Subject: Self-driving ride-on floor scrubber

We build cleaning machines and sell them through dealers, who also train the users and service the machines. Supermarkets and schools now ask for a small ride-on scrubber that scrubs and dries hard floors. Somebody drives a route once, and the machine then repeats it alone. We expect to sell 400 a year at a middle price. Cost matters, but not at the expense of a dealer call-out.

It must pass an 850 mm door and ride in goods lifts, so keep it within 1600 mm long and 1300 mm high. With batteries and empty tanks it may weigh 310 kg. The rider weighs up to 110 kg. We want 4.8 km/h under a rider and 3.5 hours of work per charge, indoors on level floors, wet with mild detergent.

It should carry at least 50 L of solution and take back everything that one fill lays down. It should scrub to within 100 mm of shelving on one side, and leave the floor dry in ordinary bends as well as on the straight.

Dealers stock two things that it must use. One is the 508 mm disc brush with a three-lug twist lock: centre bore 58.6 mm, lug windows 92 mm across. The other is the 12 V 234 Ah AGM battery, 386 x 178 mm, 362 mm high over the posts, 49 kg; fit two. Their terminals must be reachable without lifting the batteries out. Daily cleaning must need no tools.

When it works alone, people must be able to stop it from the seat and from behind, and must see that the seat is closed to them. It has to meet IEC 60335-2-72 and IEC 63327.

We have our own fabrication, machining and assembly halls. Plastics moulders, foundries, rubber firms, platers and electronics assemblers are all within a day's drive.

# The design

**What has to be carried**

The batteries alone are 98 kg. With 53 L of water and a 110 kg rider I work with 437 kg all up, from an estimated 274 kg for the machine itself. For the charge, an average of 1.2 kW over 3.5 hours is 4.2 kWh, against 24 V x 234 Ah = 5.6 kWh. That uses 75% of the nominal charge, so no motor may be generous.

A rider needs a steering wheel and a robot needs a steered axis. I choose three wheels: one driven, steered 200 mm wheel in front and two idle 250 mm wheels behind, 930 mm back. Two driven rear wheels with a castor would also steer, but they need a second drive and leave the hand wheel with nothing to turn.

The batteries stand at the rear, over the axle. Under the seat they would put about 35 kg more on the drive wheel (98 x 330/930). But they would take the place of the recovery tank's sump and have to be lifted out past the rider's seat. At the rear they slide out. The price is grip, and I come back to it.

**Following the brush through a bend**

The obvious place for the squeegee is behind the tail. At 50 degrees of steer the rear axle runs on a radius of 930/tan 50 = 780 mm. With the brush between the axles, its outer edge then runs at 1160 mm, while a 630 mm squeegee 270 mm behind the axle reaches only 1128 mm. It leaves a wet strip 30 mm wide.

So I wrap the squeegee round the brush, as an arc about the brush's own axis, and let floor drag swing it 25 degrees each way on an acetal ring. In the same bend to the right, the floor passes the brush at 33 degrees. The squeegee stops 8 degrees short of that, yet the front blade still reaches 279 x cos 13 = 272 mm to the side, against the brush's 254 mm. Much tighter turns will leave water. Somebody could slip on it, so the controller shuts the valve well ahead of such a turn on a taught route, and under a rider it shuts it as he steers into one and sounds for a second pass. Both need a trial before release.

The deck stands 75 mm to the right. A guide roller then touches the shelving first, 90 mm outside the brush, and the nose bristles are 118 mm away from it. With a centred deck they would be 43 mm away, and 5 degrees of yaw would put the nose into the shelf; now it takes 13.

Four parallel links hang the deck, and a slot at the actuator's pin lets it float on its own weight as the bristles wear. The upper two links are welded with two tubes into a closed frame, because shelving pushes the deck sideways. Deck and squeegee weigh about 28 kg. At the top of the lift the load acts at 187 mm and the actuator at 57 mm, so it needs 275 x 187/57 = 900 N of its 1100 N. The squeegee's own actuator needs about 175 N of 400 N at the top (59 N x 118/40).

The brush gearmotor gives 22 N m at 180 rpm, or 415 W, from a 500 W motor. Six notches of 8 x 9 mm let air under the front blade; once it bends in work, they are 7 mm high. At the vacuum motor's open flow of 32.6 L/s that would be 97 m/s and about 5.6 kPa. Its 16.9 kPa holds only with the inlet shut, so the real flow will be somewhat lower.

**One steering gear for rider and robot**

Steering by wire would save a shaft, but a machine with a flat battery could not be steered away. I keep a mechanical path: hand wheel, universal joint, upright shaft, then a 14 to 48 tooth chain to the kingpin. A back-drivable gearmotor joins the shaft through 20:60 gears and gives 2.5 x 3 x 3.43 = 25.7 N m at the wheel before losses. Turning the 70 mm tyre on the spot under an estimated 1.2 kN takes about 0.7 x 1200 x 0.0175 = 15 N m. With the motor dead, 24 N m would ask 47 N at the rim, plus the gearmotor's drag.

A side force of 840 N at the floor puts 4.3 kN on the lower 6205 bearing, which is rated at 7.8 kN static, and about 130 MPa in the 25 mm kingpin, before the notch at its sharp shoulder. The bought hub drive gives 32 N m, so 320 N at the tyre. Rolling (2% of the weight) and the drag of brush and blades need about 200 N on the level.

The rear wheels run inside the side plates on a fixed 42CrMo4 axle. At 1.6 kN a wheel and a 35 mm lever, its 20 mm ends see 71 MPa. Sliding sideways at 0.7 x 1.6 kN would add as much as 180 MPa; fatigue of axle and kingpin has yet to be worked out.

**Tanks, covers and steel at 400 a year**

The solution tank is a U round the battery bay, and the recovery tank stands inside it and carries the seat. Both are rotomoulded HDPE with 6 mm walls. Injection tools of this size would never be paid back at this volume. Rotomoulding wants round corners, draft where a core draws out, and grooves where a flat wall must resist water or vacuum. A relief valve limits the vacuum to 10 kPa. The orange covers are vacuum-formed ABS, 3 mm, shaped to leave an open mould.

The frame is laser-cut plate, bent and welded: a 4 mm floor, 3 mm sides and two box cross members. Squeegee metal is stainless 304, because it lives in dirty water. The round deck shroud is spun.

**Wires, sensors and stopping**

One lidar hangs under the nose and looks through the slot between guard and chassis; another leans forward at the top of the column. Depth cameras look ahead and to both sides. The main leads run forward through a tunnel beneath the recovery tank, then under the floor and up into the column. The traction wires loop round the kingpin between two clips, one on the fork and one on the frame, so that the loop stays off the tyre.

The key switch and both stop buttons are in series with a self-holding relay. Any break opens the main contactor, shuts the water valve and sets the wheel's spring brake. Two straps close the seat entry when the machine runs alone.

**Building and servicing it**

The welded chassis takes the fork, then the column with its electronics and covers, the tanks, the power shelf with its hood, and the wired battery pack. Axle, deck, brush, squeegee and guard go on from below. For service the drain and suction hoses at the tail are moved aside, the cover comes off, the battery connector is pulled, two screws under the floor are taken out and the pack slides out 260 mm, which brings all four posts behind the hood. The brush twists off by hand. Two star knobs free the squeegee, and two more the hatch behind the backrest, which brings the debris basket out with it.

**Check against the brief**

- Size: met. About 1420 mm long and 720 mm wide (I specify 1422 x 737), and 1166 mm high over the beacon, against 1600, 850 and 1300 mm.
- Mass: met on paper. I specify 253 kg, my estimate is 274 kg, and the limit is 310 kg. To be weighed.
- Rider, 110 kg: to be tested. Sitting in the middle of the cushion he puts about 320 N on each front seat buffer and 230 N on each rear one; right over the front ones, 550 N on each. The tank beneath may creep, so its 6 mm wall must be calculated for that first.
- Speed, 4.8 km/h: met by the drive's rating on level floors, 764 degrees/s x 100 mm = 1.33 m/s. Grip in the wet isn't shown: with the seat empty, 200 N on some 820 N needs 0.24; if a trial finds less, the nose needs ballast.
- 3.5 hours: not shown. Brush and vacuum at their rated 21 A and 23 A, with 267 W for traction, take 1.3 kW, or 82% of the nominal charge, before traction losses and electronics, and AGM batteries give less than nominal at 55 A. Unless measured currents average 50 A or less, the vacuum motor must be smaller.
- Solution, 50 L: to be measured. I estimate 53 L, which is too close for an estimate; the first moulded tanks must be filled to check it.
- Taking back one fill: not shown yet. The front wall of the bay stands 449 mm behind the steering axis. With the wall 38 mm further back, 54 L would be laid down against room for 45 L up to the level switch, and the run would end early if more than 83% returned. Here the sump gains 38 x 363 x 444 mm, or 6 L: 53 - 5 = 48 L are laid down, and there is room for 45 + 6 = 51 L. Those 3 L are only 6%, on estimates, so filling the first tanks must confirm this too; if they fall short, the low level switch must sit higher.
- Shelving: met with a rider, 90 mm with the roller touching. Alone, the distance that the navigation keeps comes on top, and only 10 mm are left for it; to be tested, and if it takes more, the rollers must move inward.
- Dry in bends: the blades cover the brush at 50 degrees of steer; pick-up is to be tested.
- Stocked brush and batteries, terminals in reach, cleaning without tools: met (hub 57.6 mm in 58.6 mm, lugs 90 mm in 92 mm, tray 390 mm for 386 mm).
- Stops at seat and rear, seat visibly closed: met (console, hood, two straps).
- Both standards: to be tested. Lidars and cameras have no stated safety rating, so units that may guard people must be settled beforehand. Cost: not costed.

I accept some weak spots. The seat is 607 mm above the mat, because the tank lies under it, and short riders will notice. The front wheel is lightly loaded with the seat empty, so I claim no wet ramps. Brush pressure is the deck's weight and can't be adjusted. The wheel bearings are pressed in and need a press to change.

design.py (build123d, millimetres) builds the pieces and their assembly, and ends with product, the parts list, where each made piece names the folder of its shop programs. Its other words: bodies: what moves as one, the first standing still; joins: how the copies of a body hold; joints: a tree, each at 0 in the pose drawn; stops: copies that meet at the end of a range; loops: pins that close a linkage; couples: gears, screws, belts and cables; rolls: how it runs on the floor; cables: drawn only; order: each copy with the way it comes from, and how far; show: about six seconds of the product at work; along: threaded on before the wire is fixed; carries: the load of its use; yearly: how many are made in a year; spec: the ratings, loads, sizes and flows of such a product; drives: what moves each axis; tools: tool points with their payload. Part 1 of 7:

FILE: design.py
"""Autonomous ride-on floor scrubber with one 508 mm disc brush.

The nose points to -y, the robot's right is -x, and the origin lies on the floor under the steering axis.
"""

import functools
import math

from build123d import *


CUT, KEEP = Mode.SUBTRACT, Mode.INTERSECT
UP, DOWN, AHEAD, BACK, LEFT, RIGHT = (0, 0, 1), (0, 0, -1), (0, -1, 0), (0, 1, 0), (1, 0, 0), (-1, 0, 0)
SIDES = (-1, 1)


# ---------------------------------------------------------------- sketching

def sin(degrees):
    return math.sin(math.radians(degrees))


def cos(degrees):
    return math.cos(math.radians(degrees))


def tan(degrees):
    return math.tan(math.radians(degrees))


def level(z):
    """Sketch plane for (x, y); it faces up."""
    return Plane.XY.offset(z)


def front(y):
    """Sketch plane for (x, z); it faces ahead."""
    return Plane.XZ.offset(-y)


def side(x):
    """Sketch plane for (y, z); it faces left."""
    return Plane.YZ.offset(x)


def flank(s, x):
    """A plane that looks outward on side s; its u is s times y."""
    return Plane((s * x, 0, 0), x_dir=(0, s, 0), z_dir=(s, 0, 0))


def under(z):
    """A plane that looks down; its u is -x."""
    return Plane((0, 0, z), x_dir=RIGHT, z_dir=DOWN)


def back(y):
    """A plane that looks to the rear; its u is -x."""
    return Plane((0, y, 0), x_dir=RIGHT, z_dir=BACK)


def sided(s, spots):
    return [(s * y, z) for y, z in spots]


def flipped(*spots):
    return [(-u, v) for u, v in spots]


def yz(plane, u=0, v=0, w=0):
    return tuple(plane.from_local_coords((u, v, w)))[1:]


def place(point, way=UP, across=None):
    """Puts a piece's origin on the point, with its z along the way."""
    return Location(Plane(point, x_dir=across, z_dir=way))


def on(plane, spots, lift=0):
    """Places at spots of a sketch plane."""
    return [plane.location * Pos(u, v, lift) for u, v in spots]


def both(*half):
    """Corners or spots of the left half, followed by their mirror images."""
    return [*half, *((-c[0], *c[1:]) for c in reversed(half) if c[0])]


def polar(radius, angle):
    return radius * cos(angle), radius * sin(angle)


def ring(count, diameter, first=0):
    return [polar(diameter / 2, first + 360 * k / count) for k in range(count)]


def grid(wide, high, u=0, v=0):
    return [(u + a * wide / 2, v + b * high / 2) for b in SIDES for a in SIDES]


def outline(*corners):
    """A face with these corners, each (u, v) or (u, v, radius)."""
    points, stops, edges = [Vector(c[0], c[1]) for c in corners], [], []
    for before, here, after, corner in zip(points[-1:] + points, points, points[1:] + points[:1], corners):
        if len(corner) < 3 or not corner[2]:
            stops.append([here])
            continue
        a, b = (before - here).normalized(), (after - here).normalized()
        half = a.get_angle(b) / 2
        leg, sag = corner[2] / tan(half), corner[2] / sin(half) - corner[2]
        stops.append([here + a * leg, here + (a + b).normalized() * sag, here + b * leg])
    for stop, following in zip(stops, stops[1:] + stops[:1]):
        if len(stop) == 3:
            edges.append(Edge.make_three_point_arc(*stop))
        if (following[0] - stop[-1]).length > 1e-6:
            edges.append(Edge.make_line(stop[-1], following[0]))
    face = Face(Wire(edges))
    return face if face.normal_at().Z > 0 else -face


def shifted(path, gap):
    """The path moved to its left by the gap; its corner radii follow."""
    points = [Vector(c[0], c[1]) for c in path]
    ways = [(b - a).normalized() for a, b in zip(points, points[1:])]
    moved = []
    for point, corner, a, b in zip(points, path, ways[:1] + ways, ways + ways[-1:]):
        spot = point + Vector(-a.Y - b.Y, a.X + b.X) * (gap / (1 + a.dot(b)))
        moved.append((spot.X, spot.Y, corner[2] - math.copysign(1, a.cross(b).Z) * gap if len(corner) > 2 and corner[2] else 0))
    return moved


def shrunk(corners, gap):
    """The face of an anticlockwise outline, smaller all round by the gap."""
    return outline(*shifted([corners[-1], *corners, corners[0]], gap)[1:-1])


def strip(thickness, radius, *path):
    """The section of a bent sheet that lies left of the path, with this inside radius at every bend."""
    turns = [(b[0] - a[0]) * (c[1] - b[1]) - (b[1] - a[1]) * (c[0] - b[0]) for a, b, c in zip(path, path[1:], path[2:])]
    bent = [path[0][:2], *((p[0], p[1], radius + thickness * (turn > 0)) for p, turn in zip(path[1:], turns)), path[-1][:2]]
    return outline(*bent, *reversed(shifted(bent, thickness)))


def patch(u0, u1, v0, v1, radius=0):
    return outline((u0, v0, radius), (u1, v0, radius), (u1, v1, radius), (u0, v1, radius))


def oblong(wide, high, radius=0, at=(0, 0)):
    return patch(at[0] - wide / 2, at[0] + wide / 2, at[1] - high / 2, at[1] + high / 2, radius)


def discs(diameter, *spots):
    return Sketch([Face(Wire.make_circle(diameter / 2, Plane((u, v, 0)))) for u, v in spots or [(0, 0)]])


def bar(a, b, wide):
    """A slot-shaped face between two centres."""
    way = Vector(b) - Vector(a)
    return oblong(way.length + wide, wide, wide / 2).rotate(Axis.Z, math.degrees(math.atan2(way.Y, way.X))).translate((Vector(a) + Vector(b)) / 2)


def about(at, spots):
    return [(at[0] + u, at[1] + v) for u, v in spots]


def facing(path, run, share, z, proud=0):
    """A plane on one straight run of a band, looking outward."""
    a, b = Vector(path[run][:2]), Vector(path[run + 1][:2])
    way = (b - a).normalized()
    return Plane(a + (b - a) * share + Vector(0, 0, z), x_dir=way, z_dir=(way.Y, -way.X, 0)).offset(proud)


def radial(radius, angle, z):
    """A plane that touches an upright cylinder and looks outward."""
    return Plane((*polar(radius, angle), z), x_dir=(-sin(angle), cos(angle), 0), z_dir=(cos(angle), sin(angle), 0))


def hexagon(flats):
    return outline(*ring(6, flats / cos(30)))


def sector(inner, outer, start, end):
    """Part of a ring between two angles."""
    a, b = ([polar(r, angle) for angle in (start, (start + end) / 2, end)] for r in (outer, inner))
    return Face(Wire([Edge.make_three_point_arc(*a), Edge.make_line(a[2], b[2]), Edge.make_three_point_arc(*b[::-1]), Edge.make_line(b[0], a[0])]))


def lathe(*corners):
    """Half a section, as (radius, z), to revolve about z."""
    return Plane.XZ * outline(*corners)


def pipe(diameter, bend, *points):
    """A round solid along straight runs joined by bends."""
    with BuildPart() as run:
        with BuildLine() as way:
            FilletPolyline(*points, radius=bend)
        with BuildSketch(Plane(points[0], z_dir=Vector(points[1]) - Vector(points[0]))):
            Circle(diameter / 2)
        sweep(path=way.line)
    return run.part


def creases(part):
    """The edges at which two faces meet at an angle."""
    faces = {}
    for face in part.faces():
        for edge in face.edges():
            faces.setdefault(edge, []).append(face)
    return [e for e, f in faces.items() if len(f) == 2 and f[0].normal_at(e @ 0.5).get_angle(f[1].normal_at(e @ 0.5)) > 1]


@functools.cache
def room(skin, wall):
    """What lies inside an even wall under what the function skin gives."""
    return skin().solid().offset_3d([], -wall, kind=Kind.INTERSECTION)


def involute_teeth(module, teeth, backlash):
    """A spur gear of 20 degrees, with a gap on +x."""
    pitch = module * teeth / 2
    base, tip, root = pitch * cos(20), pitch + module, pitch - 1.25 * module
    roll = lambda r: math.degrees(math.tan(math.acos(min(base / r, 1))) - math.acos(min(base / r, 1)))
    half = lambda r: 90 / teeth - math.degrees(backlash / 2 / pitch) + roll(pitch) - roll(r)
    radii, edges = [root, (max(root, base) + tip) / 2, tip], []
    for k in range(teeth):
        middle = (k + 0.5) * 360 / teeth
        rising, falling = ([polar(r, middle + way * half(r)) for r in radii] for way in SIDES)
        edges += [Edge.make_three_point_arc(*rising), Edge.make_line(rising[2], falling[2]), Edge.make_three_point_arc(*falling[::-1]),
                  Edge.make_line(falling[0], polar(root, middle + 360 / teeth - half(root)))]
    return Face(Wire(edges))


# ---------------------------------------------------------------- sizes

CLEAR = {3: 3.4, 4: 4.5, 5: 5.5, 6: 6.6, 8: 9, 10: 11}  # ISO 273 medium
CLINCH = {4: 5.4, 5: 6.4, 6: 8.7}  # holes for self-clinching nuts
BOSSES = {5: (14, 22, 3, 10), 8: (24, 36, 4, 16)}  # flanged spin-weld bosses by their thread: hole, flange, its height, depth of thread
BOSS_H, BIG_BOSS_H, WELD_FIT = BOSSES[5][2], BOSSES[8][2], 0.08  # spun-in shanks are drawn as welded; bought ones are 0.5 over their holes before they melt
ROOMY = {5: 9, 8: BOSSES[8][1] + 8}  # holes under large washers, which let a moulding warp and swell
SMALL_INSERT = 7.6  # the hole for a hot-pressed insert, 0.4 under its knurl
GROMMET_HOLE, SLIP_FIT, RIM_GAP = 12, 0.02, 0.3
UNDER_SIZE = 0.945  # bore of a hose or sleeve over the spigot that it grips

# Chassis
HALF_WIDTH, FLOOR_Z, FLOOR_T, BAND_T, BAND_Z = 275, 280, 4, 3, 190
UNDER_FLOOR, INNER_HALF = FLOOR_Z - FLOOR_T, HALF_WIDTH - BAND_T
NOSE_Y, CORNER_Y, TAIL_Y, NOSE_BEND = -197, -50, 1136, 40
NOSE = [(-HALF_WIDTH, CORNER_Y), (-212, -138), (-85, NOSE_Y), (85, NOSE_Y), (212, -138), (HALF_WIDTH, CORNER_Y)]
ARCH_Z, ARCH_FRONT, ARCH_REAR, LEG_FRONT, LEG_Z = 197, 166, 770, 70, 66
SIDE_HOLES, SIDE_SLOT_TOP, SIDE_SCREW = [(36, 222), (82, 223), (86, 203), (436, 225), (441, 205), (783, 229)], 257, (1080, 268)
CROSS_TUBE, CROSS_YS, POST_TUBE, BOX_WALL = 40, (170, 1020), 20, 2  # cross members
HARNESS_X, HARNESS_Z, HARNESS_HOLE, HARNESS_CLIP_YS = 250, 256, 30, (300, 430)
HARNESS_RISER, RISER_SLOT = (-177, 541), (34, 72, 10)  # the harness passes the floor ahead of all that the raised squeegee's links sweep
COLUMN_SLOT, GLAND_Y, GLAND_T = (0, 81), 84.5, 3
GUARD_T, GUARD_Z, GUARD_TOP, GUARD_SCREW_Z, BRISTLE_FLARE, BRISTLE_TIP = 5, 58, 108, 78, 21, 6
GUARD_HALF = HALF_WIDTH + GUARD_T
GUARD = [(-GUARD_HALF, ARCH_FRONT), (-GUARD_HALF, CORNER_Y + 4), *NOSE[1:-1], (GUARD_HALF, CORNER_Y + 4), (GUARD_HALF, ARCH_FRONT)]
GUARD_BOLTS, HOLDER_T = [(y, 97) for y in (92, 146)], 2.5
GUARD_RIB_T, GUARD_RIB_W, STEER_SWEEP = 4, 45, 163  # the rib stays outside the circle that the drive sweeps at its height
TANK_FRONT = 350
MAT_Y, MAT_T, PEDAL_AT, PEDAL_SCREWS = (170, TANK_FRONT - 5), 3, (-198, 85), [(0, -35), (0, 35)]

# Wheels
WHEELBASE, REAR_D, REAR_W, TRACK, AXLE_D, AXLE_SEAT = 930, 250, 60, 470, 25, 20
REAR_BEARING_GAP, B6204, B6205 = 26, (20, 28.6, 47, 14), (25, 33.6, 52, 15)  # bore, inner ring, outside, width
AXLE_SHOULDER = TRACK / 2 - REAR_BEARING_GAP / 2 - B6204[3]
AXLE_AT = (WHEELBASE, REAR_D / 2)
AXLE_SADDLE_T = 4
GUSSET_YS, GUSSET_W, GUSSET_H = (790, 1066), 72, 176  # ahead of and behind each rear wheel
FRONT_D, FRONT_W, DRIVE_SPINDLE = 200, 70, 60

# Steering
FORK_Z, FORK_T, FORK_LUG, FORK_SCREWS, STOP_POSTS, STOP_D = 208, 8, 114, grid(92, 68), both((100, -31)), 20
HOUSING_Z, HOUSING_TOP, HOUSING_D, HOUSING_FLANGE, HOUSING_FLANGE_T, HOUSING_SCREWS = 228, 300, 66, 104, 10, ring(4, 86, 45)
KINGPIN_SPIGOT, KINGPIN_NECK, KINGPIN_TOP, KINGPIN_BORE, SPROCKET_TOP = 28, 20, 338, 46, 323
KEY_Z, KEY_LENGTH, KEY_W, KEY_DEPTH = 311, 18, 6, 3.5  # DIN 6885
CHAIN_PITCH, CHAIN_W, CHAIN_Z, BIG_TEETH, SMALL_TEETH, TOOTH_W = 9.525, 5.72, 305, 48, 14, 5.3  # ISO 606 06B
TENSIONER_D, TENSIONER_H, TENSIONER_THROW = 36, 23, 9
SHAFT_Y, SHAFT_D, PIN_D, CROSS_Z, RAKE = -106, 15, 5, 545, 21
SHAFT_PINS, YOKE_FLOOR, YOKE_PIN = (316, 376), 18, 31
MODULE, GEAR_TEETH, PINION_TEETH, GEAR_Z, GEAR_W, BACKLASH = 1.5, 60, 20, 385, 15, 0.12
MOTOR_AT, MOTOR_PILOT, MOTOR_SHAFT = (MODULE * (GEAR_TEETH + PINION_TEETH) / 2, SHAFT_Y), 35, 12
MOTOR_SCREWS, PINION_SCREW_Z = grid(48, 48, *MOTOR_AT), 407
FORK_CLIP_AT, FRAME_CLIP_X, LOOP_X = (-12, -60), -16, -84  # a clip at each end of the traction wires' loop keeps it above tyre and stop lug
LOOP_CLIP_BORE, LOOP_CLIP_W, LOOP_CLIP_H, LOOP_CLIP_THREAD, CLIP_LUG_R = 14.5, 12, 22, 12, 10
LOOP_Z, CLIP_LUG_Y = FORK_Z + FORK_T + LOOP_CLIP_H, GLAND_Y + LOOP_CLIP_H
FLANGE_BOLTS = [(0, -26.5), (0, 26.5)]  # KFL002
RAKED = Plane((0, SHAFT_Y, CROSS_Z), x_dir=LEFT, z_dir=(0, sin(RAKE), cos(RAKE)))  # z runs up the hand wheel shaft
HEAD_PLATE_S, DASH_S, HAND_PIN_S, HAND_WHEEL_S, HAND_WHEEL_D = 440, 509, 530, 570, 320

# Column support
BASE_T, BASE_SCREWS, SUPPORT_T, SUPPORT_HALF, WEB_Y = 8, grid(160, 200, 0, -20), 3, 98, 105
SUPPORT_TOE, SUPPORT_EDGE, SHELF_T, LOWER_SHELF_Z, UPPER_SHELF_Z = -140, -22, 6, 350, 420
WEB = front(WEB_Y - SUPPORT_T)
ANGLE_SCREWS, CONSOLE_SCREWS = both((24, 0)), grid(160, 280, 0, 540)
TRACTION_Z, CONTROLLER_Z, COMPUTER_Z, CONVERTER_Z = 490, 610, 785, 900
TRACTION_SCREWS, COMPUTER_SCREWS, CONVERTER_SCREWS = both((68, 0)), grid(130, 156), both((42, 0))
WEB_STUDS = [*about((0, TRACTION_Z), TRACTION_SCREWS), *about((0, COMPUTER_Z), COMPUTER_SCREWS), *about((0, CONVERTER_Z), CONVERTER_SCREWS)]
CONTROLLER_SIZE, CONTROLLER_HOLES, RELAY_SIZE, RELAY_HOLES = (150, 100), grid(140, 90), (100, 110), grid(90, 100)
CONTROLLER_PLUGS = {"loom": (-42, -40), "steering": (-10, -40), "deck": (14, -40), "squeegee": (34, -40), "floor": (54, -40),
                    "console": (-46, 41), "angle": (-16, 41), "traction": (24, 41), "computer": (50, 40)}
RELAY_PLUGS = {"plus": (0, -25), "minus": (0, -44), "brush plus": (-35, -6), "brush minus": (-35, -39), "vacuum plus": (35, -6), "vacuum minus": (35, -39),
               "loom": (-17, 44), "contactor": (38, 28), "rear": (24, 46), "charger": (22, 32)}
BLADE_FUSES, FUSE_PEG = both((15, -11)), 2.4
LOOM_PINS = ["VM", "VM", "GND", "GND", "CONTROL", "KEY", "STOP", "LATCH", "RUN", "MAIN_COIL",
             "GND", "GND", "BRUSH", "BRUSH_AMPS", "VACUUM", "VACUUM_AMPS", "START", "HIGH_LEVEL", "BEACON", "LAMPS"]
BOARD_T, STANDOFF_H, STANDOFF_D, UNIT_FOOT = 1.6, 10, 4.2, 3.4

# Column
SEAM_Y, TOOL_RUN_OUT, COVER_WALL, SHELL_DRAFT, SHELL_EDGE, SHELL_CROWN = -35, 20, 3, 5, 20, 900
SWELL_Y, NECK_Y, CREASE_Z, BROW_LEAN = -180, -120, 962, 25
BASE_HALF, NECK_HALF, SWELL_Z, NECK_Z, ARMPIT, WING_TIP = 154, 127, 558, 645, (127, 870), (262, 928)
SHELL_RIM = both((BASE_HALF, 240), (BASE_HALF, SWELL_Z, 70), (NECK_HALF, NECK_Z, 90), (*ARMPIT, 36), (*WING_TIP, 30), (266, 975, 60), (251, 1019, 32), (110, 1042, 500))
CONSOLE_WALL, CONSOLE_HALF, CONSOLE_REAR, CONSOLE_EDGE, WINDOW_HALF, WINDOW_TOP = 5, 269, 157, 8, 106, 1030
CONSOLE_NECK, DASH = NECK_HALF - 1, RAKED.offset(DASH_S)
SWITCH_HOLE, MARKER_HOLE = 22.3, 16  # IEC 60947-5-1
STOP_AT, KEY_AT, SOUNDER_AT, BUTTONS = (-219, -68), (-219, 45), (-80, -62), [*grid(50, 50, -135, 20), (-135, -60)]
SCREEN_AT, SCREEN_HOLE, SCREEN_SCREWS = (150, -14), 40, grid(128, 120)
MARKERS, SIDE_EYE, SIDE_DEPTH_AT, SIDE_DEPTH_HOLE, SIDE_DEPTH_SCREWS = both((224, 1040)), (-8, 990), (54, 978), 36, both((31, 0))
REEL_AT, REEL_H, REEL_SCREWS = (68, 732), 46, [(0, -42), (0, 42)]
STRAP_W, STRAP_T, STRAP_FROM, STRAP_TURN, STRAP_TO = 48, 1.5, (50, 756), (650, 888), (945, 926)

# Sensor panel and sensors
PANEL_Y, PANEL_DRAFT, PANEL_RIM = -118, 3, both((67, 803, 28), (80, 1058, 12))
PANEL_NOTCH = both((65, 805, 26), (73.5, CREASE_Z), (81, 1035), (81, 1075, 12))
BROW = Plane((0, PANEL_Y, CREASE_Z), x_dir=LEFT, z_dir=(0, -cos(BROW_LEAN), sin(BROW_LEAN)))
BROW_SCREWS, CHIN_SCREW, EYE_Z, DEPTH_Z = both((61, 75)), (0, 821), 940, 871
DEPTH_FACE = both((48, -37, 6), (51, 32, 6), (22, 42, 60))
DEPTH_SCREWS, CARRIER_Z, CARRIER_SCREWS, EYE_LEAD = grid(70, 50), (795, 940), [(-5, 820), (-5, 915)], (0, 924)
LIDAR_SIDE, LIDAR_BODY, LIDAR_H, LIDAR_TILT, LIDAR_SCREWS = 60, 56, 86, 35, both((20, 20))
UPPER_LIDAR = Plane((0, -37, 953), x_dir=LEFT, z_dir=(0, -sin(LIDAR_TILT), cos(LIDAR_TILT)))
LOWER_LIDAR = Plane((0, -157, 238), x_dir=RIGHT, z_dir=DOWN)
LIDAR_NOTCH = both((36, 972, 20), (36, 1006), (53, 1016, 10), (53, 1080, 10))
SHIELD_HALF, SHIELD_T, SHIELD_SCREWS, NOSE_SCREWS = 51, 2, both((32, -92)), both((39, 200))

# Tanks and rear covers
TANK_WALL, TANK_HALF, TANK_TOP, TANK_EDGE, TANK_CORNER, TANK_BOW, TANK_CROWN = 6, 270, 730, 10, 70, 22, 900
TANK_APEX = TANK_FRONT + TANK_CROWN * (math.hypot(1, TANK_BOW / TANK_HALF) - 1)
BAY_HALF, BAY_FRONT, BAY_DRAFT, STEP_Y, STEP_Z, REAR_Y, REAR_CORNER = 192, 449, 1.5, 985, 700, 1140, 12  # the bay widens toward the rear, where its core draws out
GROOVE_Y, GROOVE_Z, GROOVE_W, GROOVE_DRAFT, GROOVE_X = 590, 510, 42, 8, TANK_HALF - 24  # stiffens each bay wall
TIE_YS, TIE_D, TIE_FLANGE = (620, 780, 950), 18, 24  # plugs welded through the groove's floor tie it to the flank, as the mould can have no kiss-offs
CHEEK_FOOT, CHEEK_TOP, CHEEK_CREST, SWOOSH, SWOOSH_RAMP = 500, 905, 20, 6, 14
BREATHER_X, BREATHER_D, BREATHER_LEAN = -238, 6, 20  # lets the air out of the right cheek, which has no filler
SWOOSH_FIELD = [(485, 294), (1126, 294), (1126, 614), (860, 525, 500), (485, 335)]
FLUTE_FROM, FLUTE_SLOPE, FLUTE_W, FLUTE_DEPTH = (600, 281), 22, 28, 3
TANK_INSERTS, SUMP_INSERTS, SHELF_INSERTS = both((150, 405), (240, 1100)), both((115, 590)), both((240, 1035), (240, 1102))
OUTLET_AT, FILL_AT, SIGHT_AT, SIGHT_CLIP_Z, LOW_LEVEL_AT = (221, 520), (930, 834), (-247, 320), 620, (707, 330)
RECOVERY_WALL, RECOVERY_HALF, RECOVERY_EDGE, ARMREST_Z, TOWER_Z = 6, 273, 10, 803, 1072
SHOULDER, TOWER_HALF = 950, 180
WELL_HALF, WELL_Z, WELL_BACK, WELL_DRAFT, SUMP_HALF, SUMP_REAR, SUMP_Z = 172, 782, 841, 4, 158, 775, 672
SUMP_FRONT, SUMP_WAIST, TUNNEL_Z, BELLY_GAP = BAY_FRONT + 8, 664, 350, 5
SUMP_RIBS, BACK_RIBS, RIB_W, RIB_DEPTH, RIB_TOP = (-60, 60), (-150, 14, 150), 26, 22, 975  # stiffen the flat walls against the vacuum
MOUTH, GASKET_W, GASKET_T, GASKET_GAP, LID_FOOT_H = (-122, 122, 524, 742), 12, 12, 8.5, 16
MOUTH_Y = (MOUTH[2] + MOUTH[3]) / 2
COLLAR_DEPTH, COLLAR_DRAFT, COLLAR_LEDGE = 28, 5, 18  # the mouth is sunk in a collar, which keeps the gasket's seat flat
LID_Y, LID_HALF, LID_H, LID_WALL, CUSHION_H = (420, 797), 163, 27, 5, 65
LID_PLATE_Z, LID_PLATE_T, LID_PLATE_DROP = WELL_Z + GASKET_GAP, 3, 1.5  # the plate floats under the seat, so that it lies on its gasket all round
LID_Z, SLEEVE_D, SLEEVE_Z = WELL_Z + LID_FOOT_H, 9, LID_PLATE_Z - LID_PLATE_DROP
HINGE_XS, HINGE_AT, HINGE_T, LID_FEET = (-90, 90), (LID_Y[0] - 8, WELL_Z + 10), 3, grid(280, 286, 0, MOUTH_Y)
HINGE_SCREWS, LEAF_SCREWS = both((14, -22)), [(0, 28), (0, 60)]
BACKREST = Plane((0, WELL_BACK, WELL_Z), x_dir=LEFT, z_dir=(0, -cos(WELL_DRAFT), sin(WELL_DRAFT)))
BACKREST_SCREWS, CUSHION_STUDS = both((110, 158)), grid(120, 288, 0, MOUTH_Y)
HATCH, HATCH_T, HATCH_PLATE, HATCH_WINDOW = BACKREST.offset(BOSS_H), 3, (-147, 147, 14, 200), (-112, 112, 28, 138)  # a hatch behind the backrest opens on basket and float
HATCH_KNOBS, HATCH_PADS, HATCH_GASKET_W, HATCH_GASKET_T = both((137, 83)), both((110, 186)), 8, 4.5
STRUTS, STRUT_D, STRUT_PROUD = both((56, 175)), 20, 2  # two welded rods prop the wall over the hatch on the back wall, so that the vacuum can't draw it off the gasket
DRAIN_AT, DRAIN_Z, HOSE_Y, DRAIN_TOP = (155, 738), 210, 1180, 900
INLET_AT, VACUUM_PORT, RELIEF_AT, HIGH_LEVEL_AT, EXHAUST_AT, PORT_D = (-52, 884), (80, 826), (-68, 1010), (-95, 730), (-200, 940), 42
BASKET, BASKET_T, BASKET_AT, BASKET_SILL, BASKET_STUDS = (130, 100, 70), 1.5, (-40, 34), 37, both((35, 59))  # it hangs on the hatch, above the water
HOOD_Y, HOOD_Z, HOOD_DRAFT, HOOD_EDGE, COVER_PAN, COVER_PAN_HALF, COVER_HALF = 1148, 1081, 3, 26, 7, 208, 243
COVER_Y, COVER_PAN_Z, SHELF_Z = REAR_Y + BOSS_H, (240, 675), STEP_Z + BIG_BOSS_H  # cover and shelf lie on the bosses' flanges
HOOD_RIM = both((RECOVERY_HALF + 2, STEP_Z - 50), (RECOVERY_HALF + 2, SHOULDER + 2, 45), (TOWER_HALF - 1, HOOD_Z, 45))
POWER_SHELF_T, HOOD_SCREWS, HOOD_STAYS, COVER_SCREWS = 3, both((90, SHELF_Z + 17), (200, SHELF_Z + 17)), both((160, 1015)), grid(466, 280, 0, 520)
REAR_STOP_AT, START_AT, DRAIN_CLIP_Z = (-60, 1010), (-135, 960), 820
VENTS, VENT_SLOT, VENT_SLOTS = [(VACUUM_PORT[0], 1008), (185, 880), (185, 770)], (90, 10), [(0, 22 * k) for k in (-1, 0, 1)]  # cooling air: one inlet and two outlets
COWL_HALF, COWL_WALL, COWL_EDGE, COWL_FLOOR, COWL_MOUTH, COWL_SEAL, COWL_GAP, COWL_SCREWS = 60, 3, 6, 124, 80, 6, 4.4, both((30, 0))
BATTERY, BATTERY_YS, PLUS_POST, BATTERY_STRAP = (386, 178, 352), (872, 1052), (150, -40), (20, 25)  # BCI group 921
TRAY, TRAY_T, TRAY_H, TRAY_SLOT_Z, TRAY_MAT_T = (396, 368), 3, 40, 305, 6
SLIDE_X, SLIDE_W, SLIDE_L, SLIDE_T, PULL_XS = 170, 50, 320, 1, (-100, 100)  # the tray slides on two tapes, drawn by two loops
GUIDES, GUIDE_SIZE, GUIDE_H, GUIDE_TONGUE, TRAY_TRAVEL = both((85, 1070)), 30, 8, 12, 260  # at the end of its travel all four posts stand in the open
TRAY_Y, TRAY_Z = sum(BATTERY_YS) / 2, FLOOR_Z + SLIDE_T
BATTERY_Z = TRAY_Z + TRAY_T + TRAY_MAT_T
TRAY_SCREWS, STRAP_YS = both((SLIDE_X, 1100)), [y + s * BATTERY_STRAP[0] for s, y in zip(SIDES, BATTERY_YS)]
VACUUM_AT, VACUUM_DECK_Z, VACUUM_EARS, BOBBIN_H = (VACUUM_PORT[0], 1064), 854, [polar(86, a) for a in (32, 180, 328)], 20
SADDLE_HALF, SADDLE_Y, SADDLE_SCREWS, SHELF_FRONT = 106, (1008, 1120), grid(240, 80), 1008
CHARGER_AT, RELAY_AT, CONTACTOR_AT, FUSE_AT = (VACUUM_AT[0], 1072), (-179, 1078), (-101, 1095), (-101, 1032)
CHARGER_SCREWS, CONTACTOR_SCREWS, FUSE_SCREWS = both((90, 0)), [(0, -32), (0, 32)], both((17, 0))
SHELF_STUDS = [*about(CHARGER_AT, CHARGER_SCREWS), *about(CONTACTOR_AT, CONTACTOR_SCREWS), *about(FUSE_AT, FUSE_SCREWS)]
CHARGER_H, CHARGER_FUSE_AT, EARTH_AT = 60, (1092, 806), (36, 1095)
DRIP_T, DRIP_SLOPE, DRIP_EDGE, DRIP_STUDS = 2, 4, -234, [(-10, 1022), (-10, 1106)]

# Brush deck
DECK_AT, BRUSH_D = (-75, 470), 508
DECK = Pos(*DECK_AT)
SHROUD_R, SHROUD_T, SHROUD_TOP, SHROUD_RIM, SHROUD_BEND, DECK_BORE = 262, 2, 90, 46, 10, 120
SKIRT_T, SKIRT_Z, STRAP_BAND_T, SKIRT_BAND_Z, SKIRT_SCREW_Z, SKIRT_ANGLES = 2, (6, 72), 1.5, (52, 72), 62, (30, 80, 100, 150, 217, 270, 318)
SKIRT_SLITS, SKIRT_SLIT = range(105, 445, 10), (1.5, 72)  # let the skirt splay as the bristles wear
RACE_D, RACE_FLANGE, RACE_T, SWING_T, SWING_PLAY = 190, 230, 5, 4, 0.6
SWING, SWING_STOP_R, SWING_STOP_ANGLE, SWING_STOP_D, SWING_STOP_H = 25, 128, -36, 12, 11
SWING_Z, RACE_H = SHROUD_TOP + RACE_T, RACE_T + (SWING_T + SWING_PLAY) / 2
MOTOR_PLATE_Z, MOTOR_PLATE_T, DECK_SCREWS, GEARBOX_SCREWS = SHROUD_TOP + 2 * RACE_H, 5, ring(6, 160, 30), ring(4, 96, 45)
BRUSH_SHAFT, HUB_D, HUB_Z, HUB_TOP, LUG_R, LUG_T, LUG_ANGLES, LUG_SPAN = 20, 56, 56, 94, 45, 6, (0, 120, 240), 36
PILOT_D, NOSE_D, NOSE_Z, LUG_CHAMFER, DETENT = 57.6, 40, 40, 2, 2
NOZZLE_AT, NOZZLE_D = (60, -165), 12
CHEEK_HALF, LINK_T, BUSH_FLANGE, PIVOT_D, BUSH_D = 125, 6, 1.5, 12, 14
HANGER_Y, HANGER_ZS, LINK_L, LINK_DROP, LINK_W, DECK_LIFT = 210, (190, 240), 187, 50, 30, 60
LINK_RUN, LINK_ANGLE = math.sqrt(LINK_L**2 - LINK_DROP**2), math.degrees(math.asin(LINK_DROP / LINK_L))
TUBE_D, TUBES_AT, ARM_W = 25, (54, 145), 44  # two tubes make the lift arms a closed frame, which takes the deck's side load
LEVER_X, LEVER_PIN, RAM_FOOT, RAM_PIN = -160, (205, 175), (-5, 240), 10
DECK_SLOT, SQUEEGEE_SLOT = 14, 15  # lost motion, by which deck and squeegee float on the floor

# Squeegee
SQUEEGEE_SPAN, INNER_WALL_R, OUTER_WALL_R, WALL_T, WALL_Z, TOP_Z, TOP_T = (5, 175), 282, 309, 3, 22, 58, 4
FRONT_BLADE_T, REAR_BLADE_T, BLADE_TOP, BLADE_BAND_Z, BLADE_SCREW_Z = 3, 4, 54, (24, 50), 38
CHANNEL_R, CHANNEL_W, STUB_D = (INNER_WALL_R + WALL_T + OUTER_WALL_R) / 2, OUTER_WALL_R - INNER_WALL_R - WALL_T, 38
FRONT_BLADE_ANGLES, REAR_BLADE_ANGLES, AIR_NOTCHES = (12, 51, 90, 129, 168), (16, 55, 98, 133), (30, 60, 80, 100, 120, 150)
AIR_NOTCH = (8, 18)
FLAP_T, FLAP_SQUEEZE, FLAP_WASHER_T = 3, 0.2, 2  # a rubber flap shuts each end of the suction channel
CASTORS, CASTOR_D, CASTOR_W, CASTOR_STEM = [*both(polar(CHANNEL_R, 21)), (-DECK_AT[0], 343)], 30, 10, (21, 57)  # one in each tip, and one behind on the machine's middle
BLADE_SET, THIN_NUT_H = 2, 4  # the blades are drawn straight; in work they bend until the squeegee has sunk so far and stands on its castors
PITCH_BOLT_X, PITCH_BOLT_L, PITCH_EYE, PITCH_REACH, PITCH_TRAVEL = 34, 45, 11, 28, 2.5  # two eye bolts shift the mount's upper pin, which tilts the blades by 3.5 degrees each way
ROLLERS, ROLLER_D = both(polar(314, 0)), 60
CUFF_Z, CUFF_L, CUFF_RISE, CUFF_TURN, CUFF_ROOM = 106, 34, 30, 45, 35  # the cuff points to the left, which keeps the hose off the right wheel at full swing
POSTS, KNOBS, MOUNT_Z = both(polar(304, 81)), both(polar(303, 60)), 100
YOKE_HALF, YOKE_T, YOKE_L, YOKE_DROP, YOKE_PIN_D, SQUEEGEE_LIFT = 50, 3, 105, 17.5, 8, 35
YOKE_Y, YOKE_ZS, SMALL_RAM_EYE = 154, (135, 175), 18
YOKE_RUN, YOKE_ANGLE = math.sqrt(YOKE_L**2 - YOKE_DROP**2), math.degrees(math.asin(YOKE_DROP / YOKE_L))
YOKE_LEG, YOKE_CHEEK, SIDE_PLAY, LINK_PLAY = YOKE_HALF + BUSH_FLANGE, 28, 0.5, 0.75
MOUNT_Y, MOUNT_ZS = YOKE_Y + YOKE_RUN, [z - YOKE_DROP for z in YOKE_ZS]
LINK_X, CHEEK_Y, CHEEK_ZS = CHEEK_HALF + BUSH_FLANGE + LINK_PLAY, HANGER_Y + LINK_RUN - DECK_AT[1], [z - LINK_DROP for z in HANGER_ZS]
TUBE_SPOTS = [(HANGER_Y + at * cos(LINK_ANGLE), HANGER_ZS[1] - at * sin(LINK_ANGLE)) for at in TUBES_AT]
RAM_L, SMALL_RAM_L = math.dist(RAM_FOOT, LEVER_PIN), math.dist((YOKE_Y, YOKE_ZS[0]), (MOUNT_Y, MOUNT_ZS[1]))
FEED_Z, TAP_Y, FILTER_Y, VALVE_Y, VALVE_SCREWS = 245, OUTLET_AT[1] - 55, OUTLET_AT[1] - 115, OUTLET_AT[1] - 175, both((24, 0))
CONDUIT_D, CONDUIT_Z, CONDUIT_CLIPS = 8, (274, 778), [(0, 420), (0, 680)]
WIRE_HOLES = [(PEDAL_AT[0] + 40, PEDAL_AT[1] + 45), (0, TANK_FRONT - BOSS_H - 8)]  # pedal and seat switch leads
PLUG_AT, PLUG_SCREWS, MAINS_AT = (40, 1112), [(0, -15), (0, 15)], (20, 822)  # battery connector and mains inlet
MAINS_Y, MAINS_TAB, MAINS_HOLE = HOOD_Y - COVER_WALL - 3, 52, 38  # the inlet stays on the saddle when the hood comes off
HOOD_TIE, HOOD_PLUG_AT, HOOD_PLUG_SIZE, HOOD_PLUG_SCREWS = (-98, 1123, 930), (-195, 1105), (44, 22, 22), [(0, -18), (0, 18)]  # the hood's leads hang in a loop from the tie to the plug
LEAD_HOLES = [(-68, 1046), (-68, 1024)]  # the battery's leads rise through the power shelf


# ---------------------------------------------------------------- skins of the mouldings

def tank_plan(half, proud=0):
    """The bowed front that both tanks share."""
    return [(0, TANK_FRONT - proud, TANK_CROWN), (half, TANK_FRONT + TANK_BOW - proud, TANK_CORNER)]


def bay_half(y):
    return BAY_HALF + (y - BAY_FRONT) * tan(BAY_DRAFT)


def bay_wall(s, y, z):
    """A plane on the bay's wall on side s, which looks into the bay; its u runs to the rear."""
    return Plane((s * bay_half(y), y, z), x_dir=(s * sin(BAY_DRAFT), cos(BAY_DRAFT), 0), z_dir=(-s * cos(BAY_DRAFT), sin(BAY_DRAFT), 0))


def swoosh(s, wall):
    """The raised field on one flank of the tank, which sweeps up toward the rear."""
    foot, x = wall * math.tan(math.atan(SWOOSH / SWOOSH_RAMP) / 2), TANK_HALF - wall
    with BuildPart() as field:
        loft([side(s * (x + rise)) * shrunk(SWOOSH_FIELD, foot + run) for rise, run in ((0, 0), (SWOOSH, SWOOSH_RAMP))], ruled=True)
        flute = Plane((s * (x + SWOOSH), *FLUTE_FROM), x_dir=(s, 0, 0), z_dir=(0, cos(FLUTE_SLOPE), sin(FLUTE_SLOPE)))
        extrude(flute * outline((-FLUTE_DEPTH, 0, 12 + wall), (FLUTE_DEPTH, -FLUTE_W), (FLUTE_DEPTH, FLUTE_W)), amount=REAR_Y, mode=CUT)
    return field.part


def groove():
    lean = (GROOVE_X - BAY_HALF) * tan(GROOVE_DRAFT)
    with BuildPart() as core:
        extrude(front(REAR_Y) * outline(*both(*((x, GROOVE_Z + s * (GROOVE_W / 2 + more)) for x, s, more in ((BAY_HALF, -1, lean), (GROOVE_X, -1, 0), (GROOVE_X, 1, 0), (BAY_HALF, 1, lean))))), amount=REAR_Y - GROOVE_Y)
    return core.part


@functools.cache
def tank_skin():
    with BuildPart() as skin:
        extrude(level(FLOOR_Z) * outline(*both(*tank_plan(TANK_HALF), (TANK_HALF, REAR_Y, REAR_CORNER), (bay_half(REAR_Y), REAR_Y, REAR_CORNER), (BAY_HALF, BAY_FRONT, 25))), amount=CHEEK_TOP - FLOOR_Z)
        extrude(Plane.YZ * outline((0, FLOOR_Z), (0, TANK_TOP), (CHEEK_FOOT, TANK_TOP, 50), (STEP_Y, CHEEK_TOP, CHEEK_CREST), (STEP_Y, STEP_Z, 12), (1200, STEP_Z), (1200, FLOOR_Z)),
                amount=HALF_WIDTH, both=True, mode=KEEP)
        add(groove(), mode=CUT)
        fillet(creases(skin.part), TANK_EDGE)
    return skin.part


@functools.cache
def tank_form(wall):
    with BuildPart() as form:
        add([room(tank_skin, wall) if wall else tank_skin(), *(swoosh(s, wall) for s in SIDES)])
    return form.part


def rib(x, y, way):
    """The section of a groove in the wall at y; way is the side on which the tank lies."""
    return outline(*((x + s * (RIB_W / 2 + (RIB_DEPTH - deep) * tan(20)), y + way * deep) for s, deep in ((-1, -1), (-1, RIB_DEPTH), (1, RIB_DEPTH), (1, -1))))


def pocket(x0, x1, y0, y1, floor, top, draft, radius):
    """What a core leaves, which widens from its floor by the draft."""
    lean = (top - floor) * tan(draft)
    with BuildPart() as core:
        extrude(Plane.XZ * outline((x0, floor), (x1, floor), (x1 + lean, top), (x0 - lean, top)), amount=REAR_Y, both=True)
        extrude(Plane.YZ * outline((y0, floor), (y1, floor), (y1 + lean, top), (y0 - lean, top)), amount=HALF_WIDTH, both=True, mode=KEEP)
        fillet([e for e in core.edges() if floor + 1 < e.center().Z < top - 1], radius)
    return core.part


@functools.cache
def recovery_skin():
    with BuildPart() as belly:  # hangs in the bay of the solution tank
        extrude(Plane.YZ * outline((SUMP_FRONT, FLOOR_Z), (SUMP_REAR, FLOOR_Z), (SUMP_REAR, SUMP_Z), (STEP_Y, SUMP_Z), (STEP_Y, CHEEK_TOP + 20), (SUMP_FRONT, TANK_TOP + 30)), amount=TANK_HALF, both=True)
        extrude(level(FLOOR_Z) * outline(*both(*((bay_half(y) - BELLY_GAP, y) for y in (BAY_FRONT, REAR_Y)))), amount=TOWER_Z, mode=KEEP)
        extrude(level(FLOOR_Z) * patch(-TANK_HALF, -SUMP_HALF, SUMP_WAIST, STEP_Y), amount=SUMP_Z - FLOOR_Z, mode=CUT)  # the harness rises here
        extrude(level(FLOOR_Z) * patch(-TANK_HALF, -SUMP_HALF, BAY_FRONT, SUMP_WAIST), amount=TUNNEL_Z - FLOOR_Z, mode=CUT)  # and runs over the floor here
        for x in SUMP_RIBS:
            extrude(level(FLOOR_Z) * rib(x, SUMP_FRONT, 1), amount=SHOULDER - FLOOR_Z, dir=UP, mode=CUT)
            extrude(level(FLOOR_Z) * rib(x, SUMP_REAR, -1), amount=SUMP_Z - FLOOR_Z, dir=UP, mode=CUT)
    with BuildPart() as skin:
        extrude(level(TANK_TOP) * outline(*both(*tank_plan(RECOVERY_HALF, 3), (RECOVERY_HALF, STEP_Y))), amount=TOWER_Z - TANK_TOP)
        extrude(Plane.YZ * outline((0, TANK_TOP), (CHEEK_FOOT, TANK_TOP, 50), (STEP_Y, CHEEK_TOP), (STEP_Y, TOWER_Z), (892, TOWER_Z), (876, 1000), (775, 992, 60), (605, ARMREST_Z, 70), (0, ARMREST_Z)),
                amount=HALF_WIDTH, both=True, mode=KEEP)
        extrude(front(STEP_Y) * outline(*both((RECOVERY_HALF, TANK_TOP), (RECOVERY_HALF, SHOULDER, 40), (TOWER_HALF, TOWER_Z, 40))), amount=STEP_Y, mode=KEEP)
        add(belly)
        add(pocket(-WELL_HALF, WELL_HALF, 0, WELL_BACK, WELL_Z, TOWER_Z, WELL_DRAFT, 24), mode=CUT)
        lean = COLLAR_DEPTH * tan(COLLAR_DRAFT)
        add(pocket(*(edge - s * lean for edge, s in zip(MOUTH, SIDES * 2)), WELL_Z - COLLAR_DEPTH, WELL_Z + 1, COLLAR_DRAFT, 30), mode=CUT)
        for x in BACK_RIBS:
            extrude(level(SUMP_Z) * rib(x, STEP_Y, -1), amount=RIB_TOP - SUMP_Z, dir=UP, mode=CUT)
        fillet(creases(skin.part), RECOVERY_EDGE)
    return skin.part


@functools.cache
def lid_skin():
    with BuildPart() as skin:
        extrude(level(LID_Z) * patch(-LID_HALF, LID_HALF, *LID_Y, 30), amount=LID_H)
        fillet(creases(skin.part), 6)
    return skin.part


def console_flank(s, half):
    """As flank, on a side of the console, which narrows from the seam toward the rear."""
    return Plane((s * (half + SEAM_Y * tan(SHELL_DRAFT)), 0, 0), x_dir=(-sin(SHELL_DRAFT), s * cos(SHELL_DRAFT), 0), z_dir=(s * cos(SHELL_DRAFT), sin(SHELL_DRAFT), 0))


@functools.cache
def console_skin():
    rear = WEB_Y + CONSOLE_WALL
    with BuildPart() as skin:
        extrude(front(SEAM_Y) * outline(*both((BASE_HALF - 2, 240), (BASE_HALF - 2, SWELL_Z, 70), (CONSOLE_NECK, NECK_Z, 90), (CONSOLE_NECK, ARMPIT[1], 36), (CONSOLE_HALF, WING_TIP[1] + 2, 28), (CONSOLE_HALF, 1100))),
                amount=SEAM_Y - CONSOLE_REAR - 10, taper=SHELL_DRAFT)
        extrude(Plane.YZ * outline((SEAM_Y, FLOOR_Z), (rear, FLOOR_Z), (rear, 790, 80), (CONSOLE_REAR, 850, 30), (CONSOLE_REAR, 1100), (SEAM_Y, 1100)), amount=HALF_WIDTH, both=True, mode=KEEP)
        split(bisect_by=DASH, keep=Keep.BOTTOM)
        fillet(creases(skin.part), CONSOLE_EDGE)
    return skin.part


def brow(y):
    """The side view of a face that stands at y and leans back above the crease."""
    return [(y + 120 * tan(BROW_LEAN), CREASE_Z + 120), (y, CREASE_Z, 30)]


# The formed covers run on past their rims, as their tools do; with a wall they give the inside.

@functools.cache
def shell_skin(wall=0):
    start, crown = SEAM_Y + TOOL_RUN_OUT, Axis((0, NECK_Y + SHELL_CROWN, 0), UP)
    face = [(0, 200), (0, CREASE_Z + 120), *brow(NECK_Y), (NECK_Y, NECK_Z, 90), (SWELL_Y, SWELL_Z + 8, 70), (SWELL_Y, 200)]
    with BuildPart() as skin:
        extrude(front(start) * shrunk(SHELL_RIM, wall / cos(SHELL_DRAFT)), amount=start - SWELL_Y + 5, taper=SHELL_DRAFT)
        revolve((Plane.YZ * shrunk(face, wall)).rotate(crown, -25), crown, 50, mode=KEEP)
        fillet([e for e in creases(skin.part) if e.bounding_box().max.Y < start - 1 and e.bounding_box().max.Z > FLOOR_Z], SHELL_EDGE - wall)
    return skin.part


@functools.cache
def panel_skin(wall=0):
    start = SEAM_Y + TOOL_RUN_OUT
    with BuildPart() as skin:
        extrude(front(start) * shrunk(PANEL_RIM, wall), amount=start - PANEL_Y + 5, taper=PANEL_DRAFT)
        extrude(Plane.YZ * shrunk([(0, 780), (0, CREASE_Z + 120), *brow(PANEL_Y), (PANEL_Y, 780)], wall), amount=100, both=True, mode=KEEP)
        fillet([e for e in creases(skin.part) if e.bounding_box().max.Y < start - 1], 6 - wall)
    return skin.part


@functools.cache
def hood_skin(wall=0):
    start = STEP_Y - TOOL_RUN_OUT
    with BuildPart() as skin:
        extrude(front(start) * shrunk(HOOD_RIM, wall), amount=start - HOOD_Y + wall, taper=HOOD_DRAFT)
        fillet([e for e in skin.faces().sort_by(Axis.Y)[-1].edges() if e.bounding_box().max.Z > STEP_Z], HOOD_EDGE - wall)
    return skin.part


@functools.cache
def cover_skin(wall=0):
    """A shallow pan on a flat flange."""
    flange, inset, (low, high) = COVER_Y + COVER_WALL - wall, wall * tan(30), COVER_PAN_Z
    with BuildPart() as skin:
        extrude(front(flange) * patch(inset - COVER_PAN_HALF, COVER_PAN_HALF - inset, low + inset, high - inset, 30 - inset), amount=-COVER_PAN, taper=30)
        extrude(front(flange) * patch(-250, 250, low - 45, high + 45), amount=TOOL_RUN_OUT)
        fillet([e for e in creases(skin.part) if e.center().Y > flange + 1], 8 - wall)
        fillet([e for e in creases(skin.part) if abs(e.center().X) < COVER_PAN_HALF + 1 and low - 5 < e.center().Z < high + 5], 3 + wall)
    return skin.part


# ---------------------------------------------------------------- chassis

HOLDER_SCREWS = [(0, 0.62), (2, 0.2), (3, 0.5), (4, 0.8), (6, 0.38)]  # run of the guard, and how far along it
FOOT_Y, FOOT_SCREW, WING_X, WING_SCREW, WING_PIN = -72, 16, 222, 19, 22


def foot_frame(s):
    """Inside the column shell's flank on the floor: x points inward."""
    x = BASE_HALF - (SEAM_Y + TOOL_RUN_OUT - FOOT_Y) * tan(SHELL_DRAFT) - COVER_WALL / cos(SHELL_DRAFT)
    return Plane((s * x, FOOT_Y, FLOOR_Z), x_dir=(-s * cos(SHELL_DRAFT), sin(SHELL_DRAFT), 0), z_dir=UP)


def wing_frame(s):
    """On the console's front, inside the underside of a wing: x points inward, z ahead."""
    along = Vector(WING_TIP[0] - ARMPIT[0], 0, WING_TIP[1] - ARMPIT[1]).normalized()
    inward = Vector(-along.Z, 0, along.X)
    spot = Vector(ARMPIT[0], SEAM_Y, ARMPIT[1]) + along * ((WING_X - ARMPIT[0]) / along.X) + inward * ((TOOL_RUN_OUT * sin(SHELL_DRAFT) + COVER_WALL) / cos(SHELL_DRAFT))
    return Plane((s * spot.X, spot.Y, spot.Z), x_dir=(s * inward.X, 0, inward.Z), z_dir=AHEAD)


WING_SEAT = Plane((WING_SCREW * sin(SHELL_DRAFT), 0, WING_SCREW * cos(SHELL_DRAFT)), z_dir=(-cos(SHELL_DRAFT), 0, sin(SHELL_DRAFT)))
BIG_R, SMALL_R = (CHAIN_PITCH / 2 / sin(180 / teeth) for teeth in (BIG_TEETH, SMALL_TEETH))
CHAIN_SLOPE, CHAIN_PLATE = math.degrees(math.asin((BIG_R - SMALL_R) / -SHAFT_Y)), 8.2
TENSIONER_AT = about((0, SHAFT_Y / 2), [polar((BIG_R + SMALL_R + CHAIN_PLATE + TENSIONER_D) / 2 + 0.2 - TENSIONER_THROW, -CHAIN_SLOPE)])[0]  # beside the middle of the left run

FOOT_SPOTS = [tuple(foot_frame(s).from_local_coords((FOOT_SCREW, 0)))[:2] for s in SIDES]


def make_floor_plate():
    edge = [(-HALF_WIDTH, TAIL_Y), NOSE[0], *((x, y, NOSE_BEND + BAND_T) for x, y in NOSE[1:-1]), NOSE[-1], (HALF_WIDTH, TAIL_Y)]
    with BuildPart() as plate:
        extrude(level(UNDER_FLOOR) * shrunk(edge, BAND_T), amount=FLOOR_T)
        holes = [discs(HOUSING_D + 0.3), discs(CLEAR[8], *HOUSING_SCREWS, *BASE_SCREWS, TENSIONER_AT, *GUIDES), discs(ROOMY[8], *TANK_INSERTS, *SUMP_INSERTS),
                 discs(CLEAR[5], *about(PEDAL_AT, PEDAL_SCREWS), *FOOT_SPOTS), discs(4, *about((OUTLET_AT[0], VALVE_Y), VALVE_SCREWS)),
                 discs(GROMMET_HOLE, *WIRE_HOLES), discs(CLEAR[6], *TRAY_SCREWS), oblong(110, 26, 12, COLUMN_SLOT), oblong(*RISER_SLOT, HARNESS_RISER),
                 bar(*about(OUTLET_AT, [(0, 0), (0, -22)]), 40), bar(*about(DRAIN_AT, [(0, 0), (0, 44)]), 60)]  # the tanks' elbows pass these slots
        for hole in holes:
            extrude(level(UNDER_FLOOR) * hole, amount=FLOOR_T, mode=CUT)
    return plate.part


def make_side_plate():
    start = CORNER_Y + 2
    with BuildPart() as plate:
        extrude(Plane.YZ * outline((start, FLOOR_Z), (start, BAND_Z), (LEG_FRONT, BAND_Z, 8), (LEG_FRONT, LEG_Z, 4), (ARCH_FRONT, LEG_Z, 4), (ARCH_FRONT, 127, 20), (258, ARCH_Z, 20),
                                   (ARCH_REAR - 40, ARCH_Z, 20), (ARCH_REAR, 66, 10), (1050, 66, 20), (TAIL_Y, BAND_Z), (TAIL_Y, FLOOR_Z)), amount=BAND_T / 2, both=True)
        for holes in (discs(9, *SIDE_HOLES), bar((HANGER_Y, HANGER_ZS[1]), (HANGER_Y, SIDE_SLOT_TOP), 14), discs(5, SIDE_SCREW), discs(CLEAR[10], AXLE_AT), discs(CLEAR[6], *GUARD_BOLTS)):
            extrude(Plane.YZ * holes, amount=BAND_T, both=True, mode=CUT)
    return plate.part


def make_nose_band():
    with BuildPart() as band:
        extrude(level(BAND_Z) * strip(BAND_T, NOSE_BEND, *NOSE), amount=FLOOR_Z - BAND_Z)
        extrude(front(NOSE_Y) * discs(CLEAR[5], *NOSE_SCREWS), amount=-BAND_T, mode=CUT)
    return band.part


def make_tail_plate():
    with BuildPart() as plate:
        extrude(front(TAIL_Y) * patch(-INNER_HALF, INNER_HALF, BAND_Z, FLOOR_Z), amount=BAND_T)
        for x in (INLET_AT[0] - 6, DRAIN_AT[0]):
            extrude(front(TAIL_Y) * bar((x, BAND_Z - 20), (x, 228), 68), amount=BAND_T, mode=CUT)
    return plate.part


def box_section(size):
    return oblong(size, size, 2 * BOX_WALL) - oblong(size - 2 * BOX_WALL, size - 2 * BOX_WALL, BOX_WALL)


def make_cross_member():
    with BuildPart() as tube:
        extrude(Plane.YZ * (box_section(CROSS_TUBE)), amount=INNER_HALF, both=True)
        extrude(Plane.XZ * (discs(HARNESS_HOLE, *both((HARNESS_X, 0))) + discs(GROMMET_HOLE)), amount=CROSS_TUBE, both=True, mode=CUT)
    return tube.part


def make_guard_post():
    with BuildPart() as post:
        extrude(box_section(POST_TUBE), amount=UNDER_FLOOR - LEG_Z)
    return post.part


def make_axle_gusset():
    with BuildPart() as gusset:
        extrude(Plane.XZ * outline((0, 0), (-GUSSET_W, 0), (-GUSSET_W, -15, 10), (-15, -GUSSET_H, 6), (0, -GUSSET_H)), amount=FLOOR_T / 2, both=True)
    return gusset.part


def make_axle_saddle():  # the chassis stands on the axle by this slot
    r = (AXLE_SEAT + 0.2) / 2
    with BuildPart() as saddle:
        extrude(Plane.YZ * patch(-35, 35, -22, 45, 8), amount=AXLE_SADDLE_T / 2, both=True)
        extrude(Plane.YZ * outline(*both((r + 6, -24), (r, -10), (r, AXLE_SEAT / 2, r))), amount=AXLE_SADDLE_T, both=True, mode=CUT)
    return saddle.part


def make_stop_post():
    with BuildPart() as post:
        extrude(discs(STOP_D), amount=UNDER_FLOOR - FRONT_D)
    return post.part


def make_deck_hanger():
    start, foot = CROSS_YS[0] + CROSS_TUBE / 2, HANGER_ZS[0] - 17
    with BuildPart() as hanger:
        extrude(Plane.YZ * outline((start, UNDER_FLOOR), (start, foot, 15), (HANGER_Y + 20, foot, 15), (HANGER_Y + 20, 255, 20), (HANGER_Y + 34, UNDER_FLOOR)), amount=LINK_T / 2, both=True)
        extrude(Plane.YZ * discs(10, *((HANGER_Y, z) for z in HANGER_ZS)), amount=LINK_T, both=True, mode=CUT)
    return hanger.part


def make_actuator_lug():
    y, z = RAM_FOOT
    with BuildPart() as lug:
        extrude(side(LEVER_X) * outline((y - 30, UNDER_FLOOR), (y - 14, z - 15, 10), (y + 15, z - 15, 10), (y + 15, UNDER_FLOOR)), amount=LINK_T / 2, both=True)
        extrude(side(LEVER_X) * discs(RAM_PIN + 0.2, RAM_FOOT), amount=LINK_T, both=True, mode=CUT)
    return lug.part


def make_clip_lug():
    with BuildPart() as lug:
        extrude(outline(*both((CLIP_LUG_R, -CLIP_LUG_R, 8), (CLIP_LUG_R, UNDER_FLOOR - LOOP_Z))), amount=-LINK_T)
        extrude(discs(CLEAR[6]), amount=-LINK_T, mode=CUT)
    return lug.part


def make_front_guard():
    with BuildPart() as guard:
        extrude(level(GUARD_Z) * strip(GUARD_T, NOSE_BEND, *GUARD), amount=GUARD_TOP - GUARD_Z)
        extrude(Plane.YZ * discs(CLEAR[6], *GUARD_BOLTS), amount=2 * HALF_WIDTH, both=True, mode=CUT)
        for run, share in HOLDER_SCREWS:
            extrude(facing(GUARD, run, share, GUARD_SCREW_Z) * discs(5), amount=-GUARD_T, mode=CUT)
    return guard.part


def make_guard_rib():  # welded inside the guard's foot, it makes the strip an angle
    inside = shifted(GUARD, GUARD_T)
    edge = shifted(inside, GUARD_RIB_W)
    rounded = lambda path: [path[0], *((x, y, NOSE_BEND) for x, y, _ in path[1:-1]), path[-1]]
    with BuildPart() as flange:
        extrude(level(GUARD_Z) * outline(*rounded(inside), *rounded(edge)[::-1]), amount=GUARD_RIB_T)
        extrude(level(GUARD_Z) * discs(2 * STEER_SWEEP), amount=GUARD_RIB_T, mode=CUT)
    return flange.part


def make_floor_mat():
    with BuildPart() as mat:
        extrude(level(FLOOR_Z) * patch(10 - INNER_HALF, INNER_HALF - 10, *MAT_Y, 15), amount=MAT_T)
        extrude(level(FLOOR_Z) * discs(GROMMET_HOLE + 6, WIRE_HOLES[1]), amount=MAT_T, mode=CUT)
    return mat.part


def make_harness_gland():  # its lips keep spray and fingers from the steering chain
    with BuildPart() as gland:
        extrude(under(UNDER_FLOOR) * (oblong(128, 44, 8, COLUMN_SLOT) - oblong(108, 11, 5, (0, GLAND_Y))), amount=GLAND_T)
    return gland.part
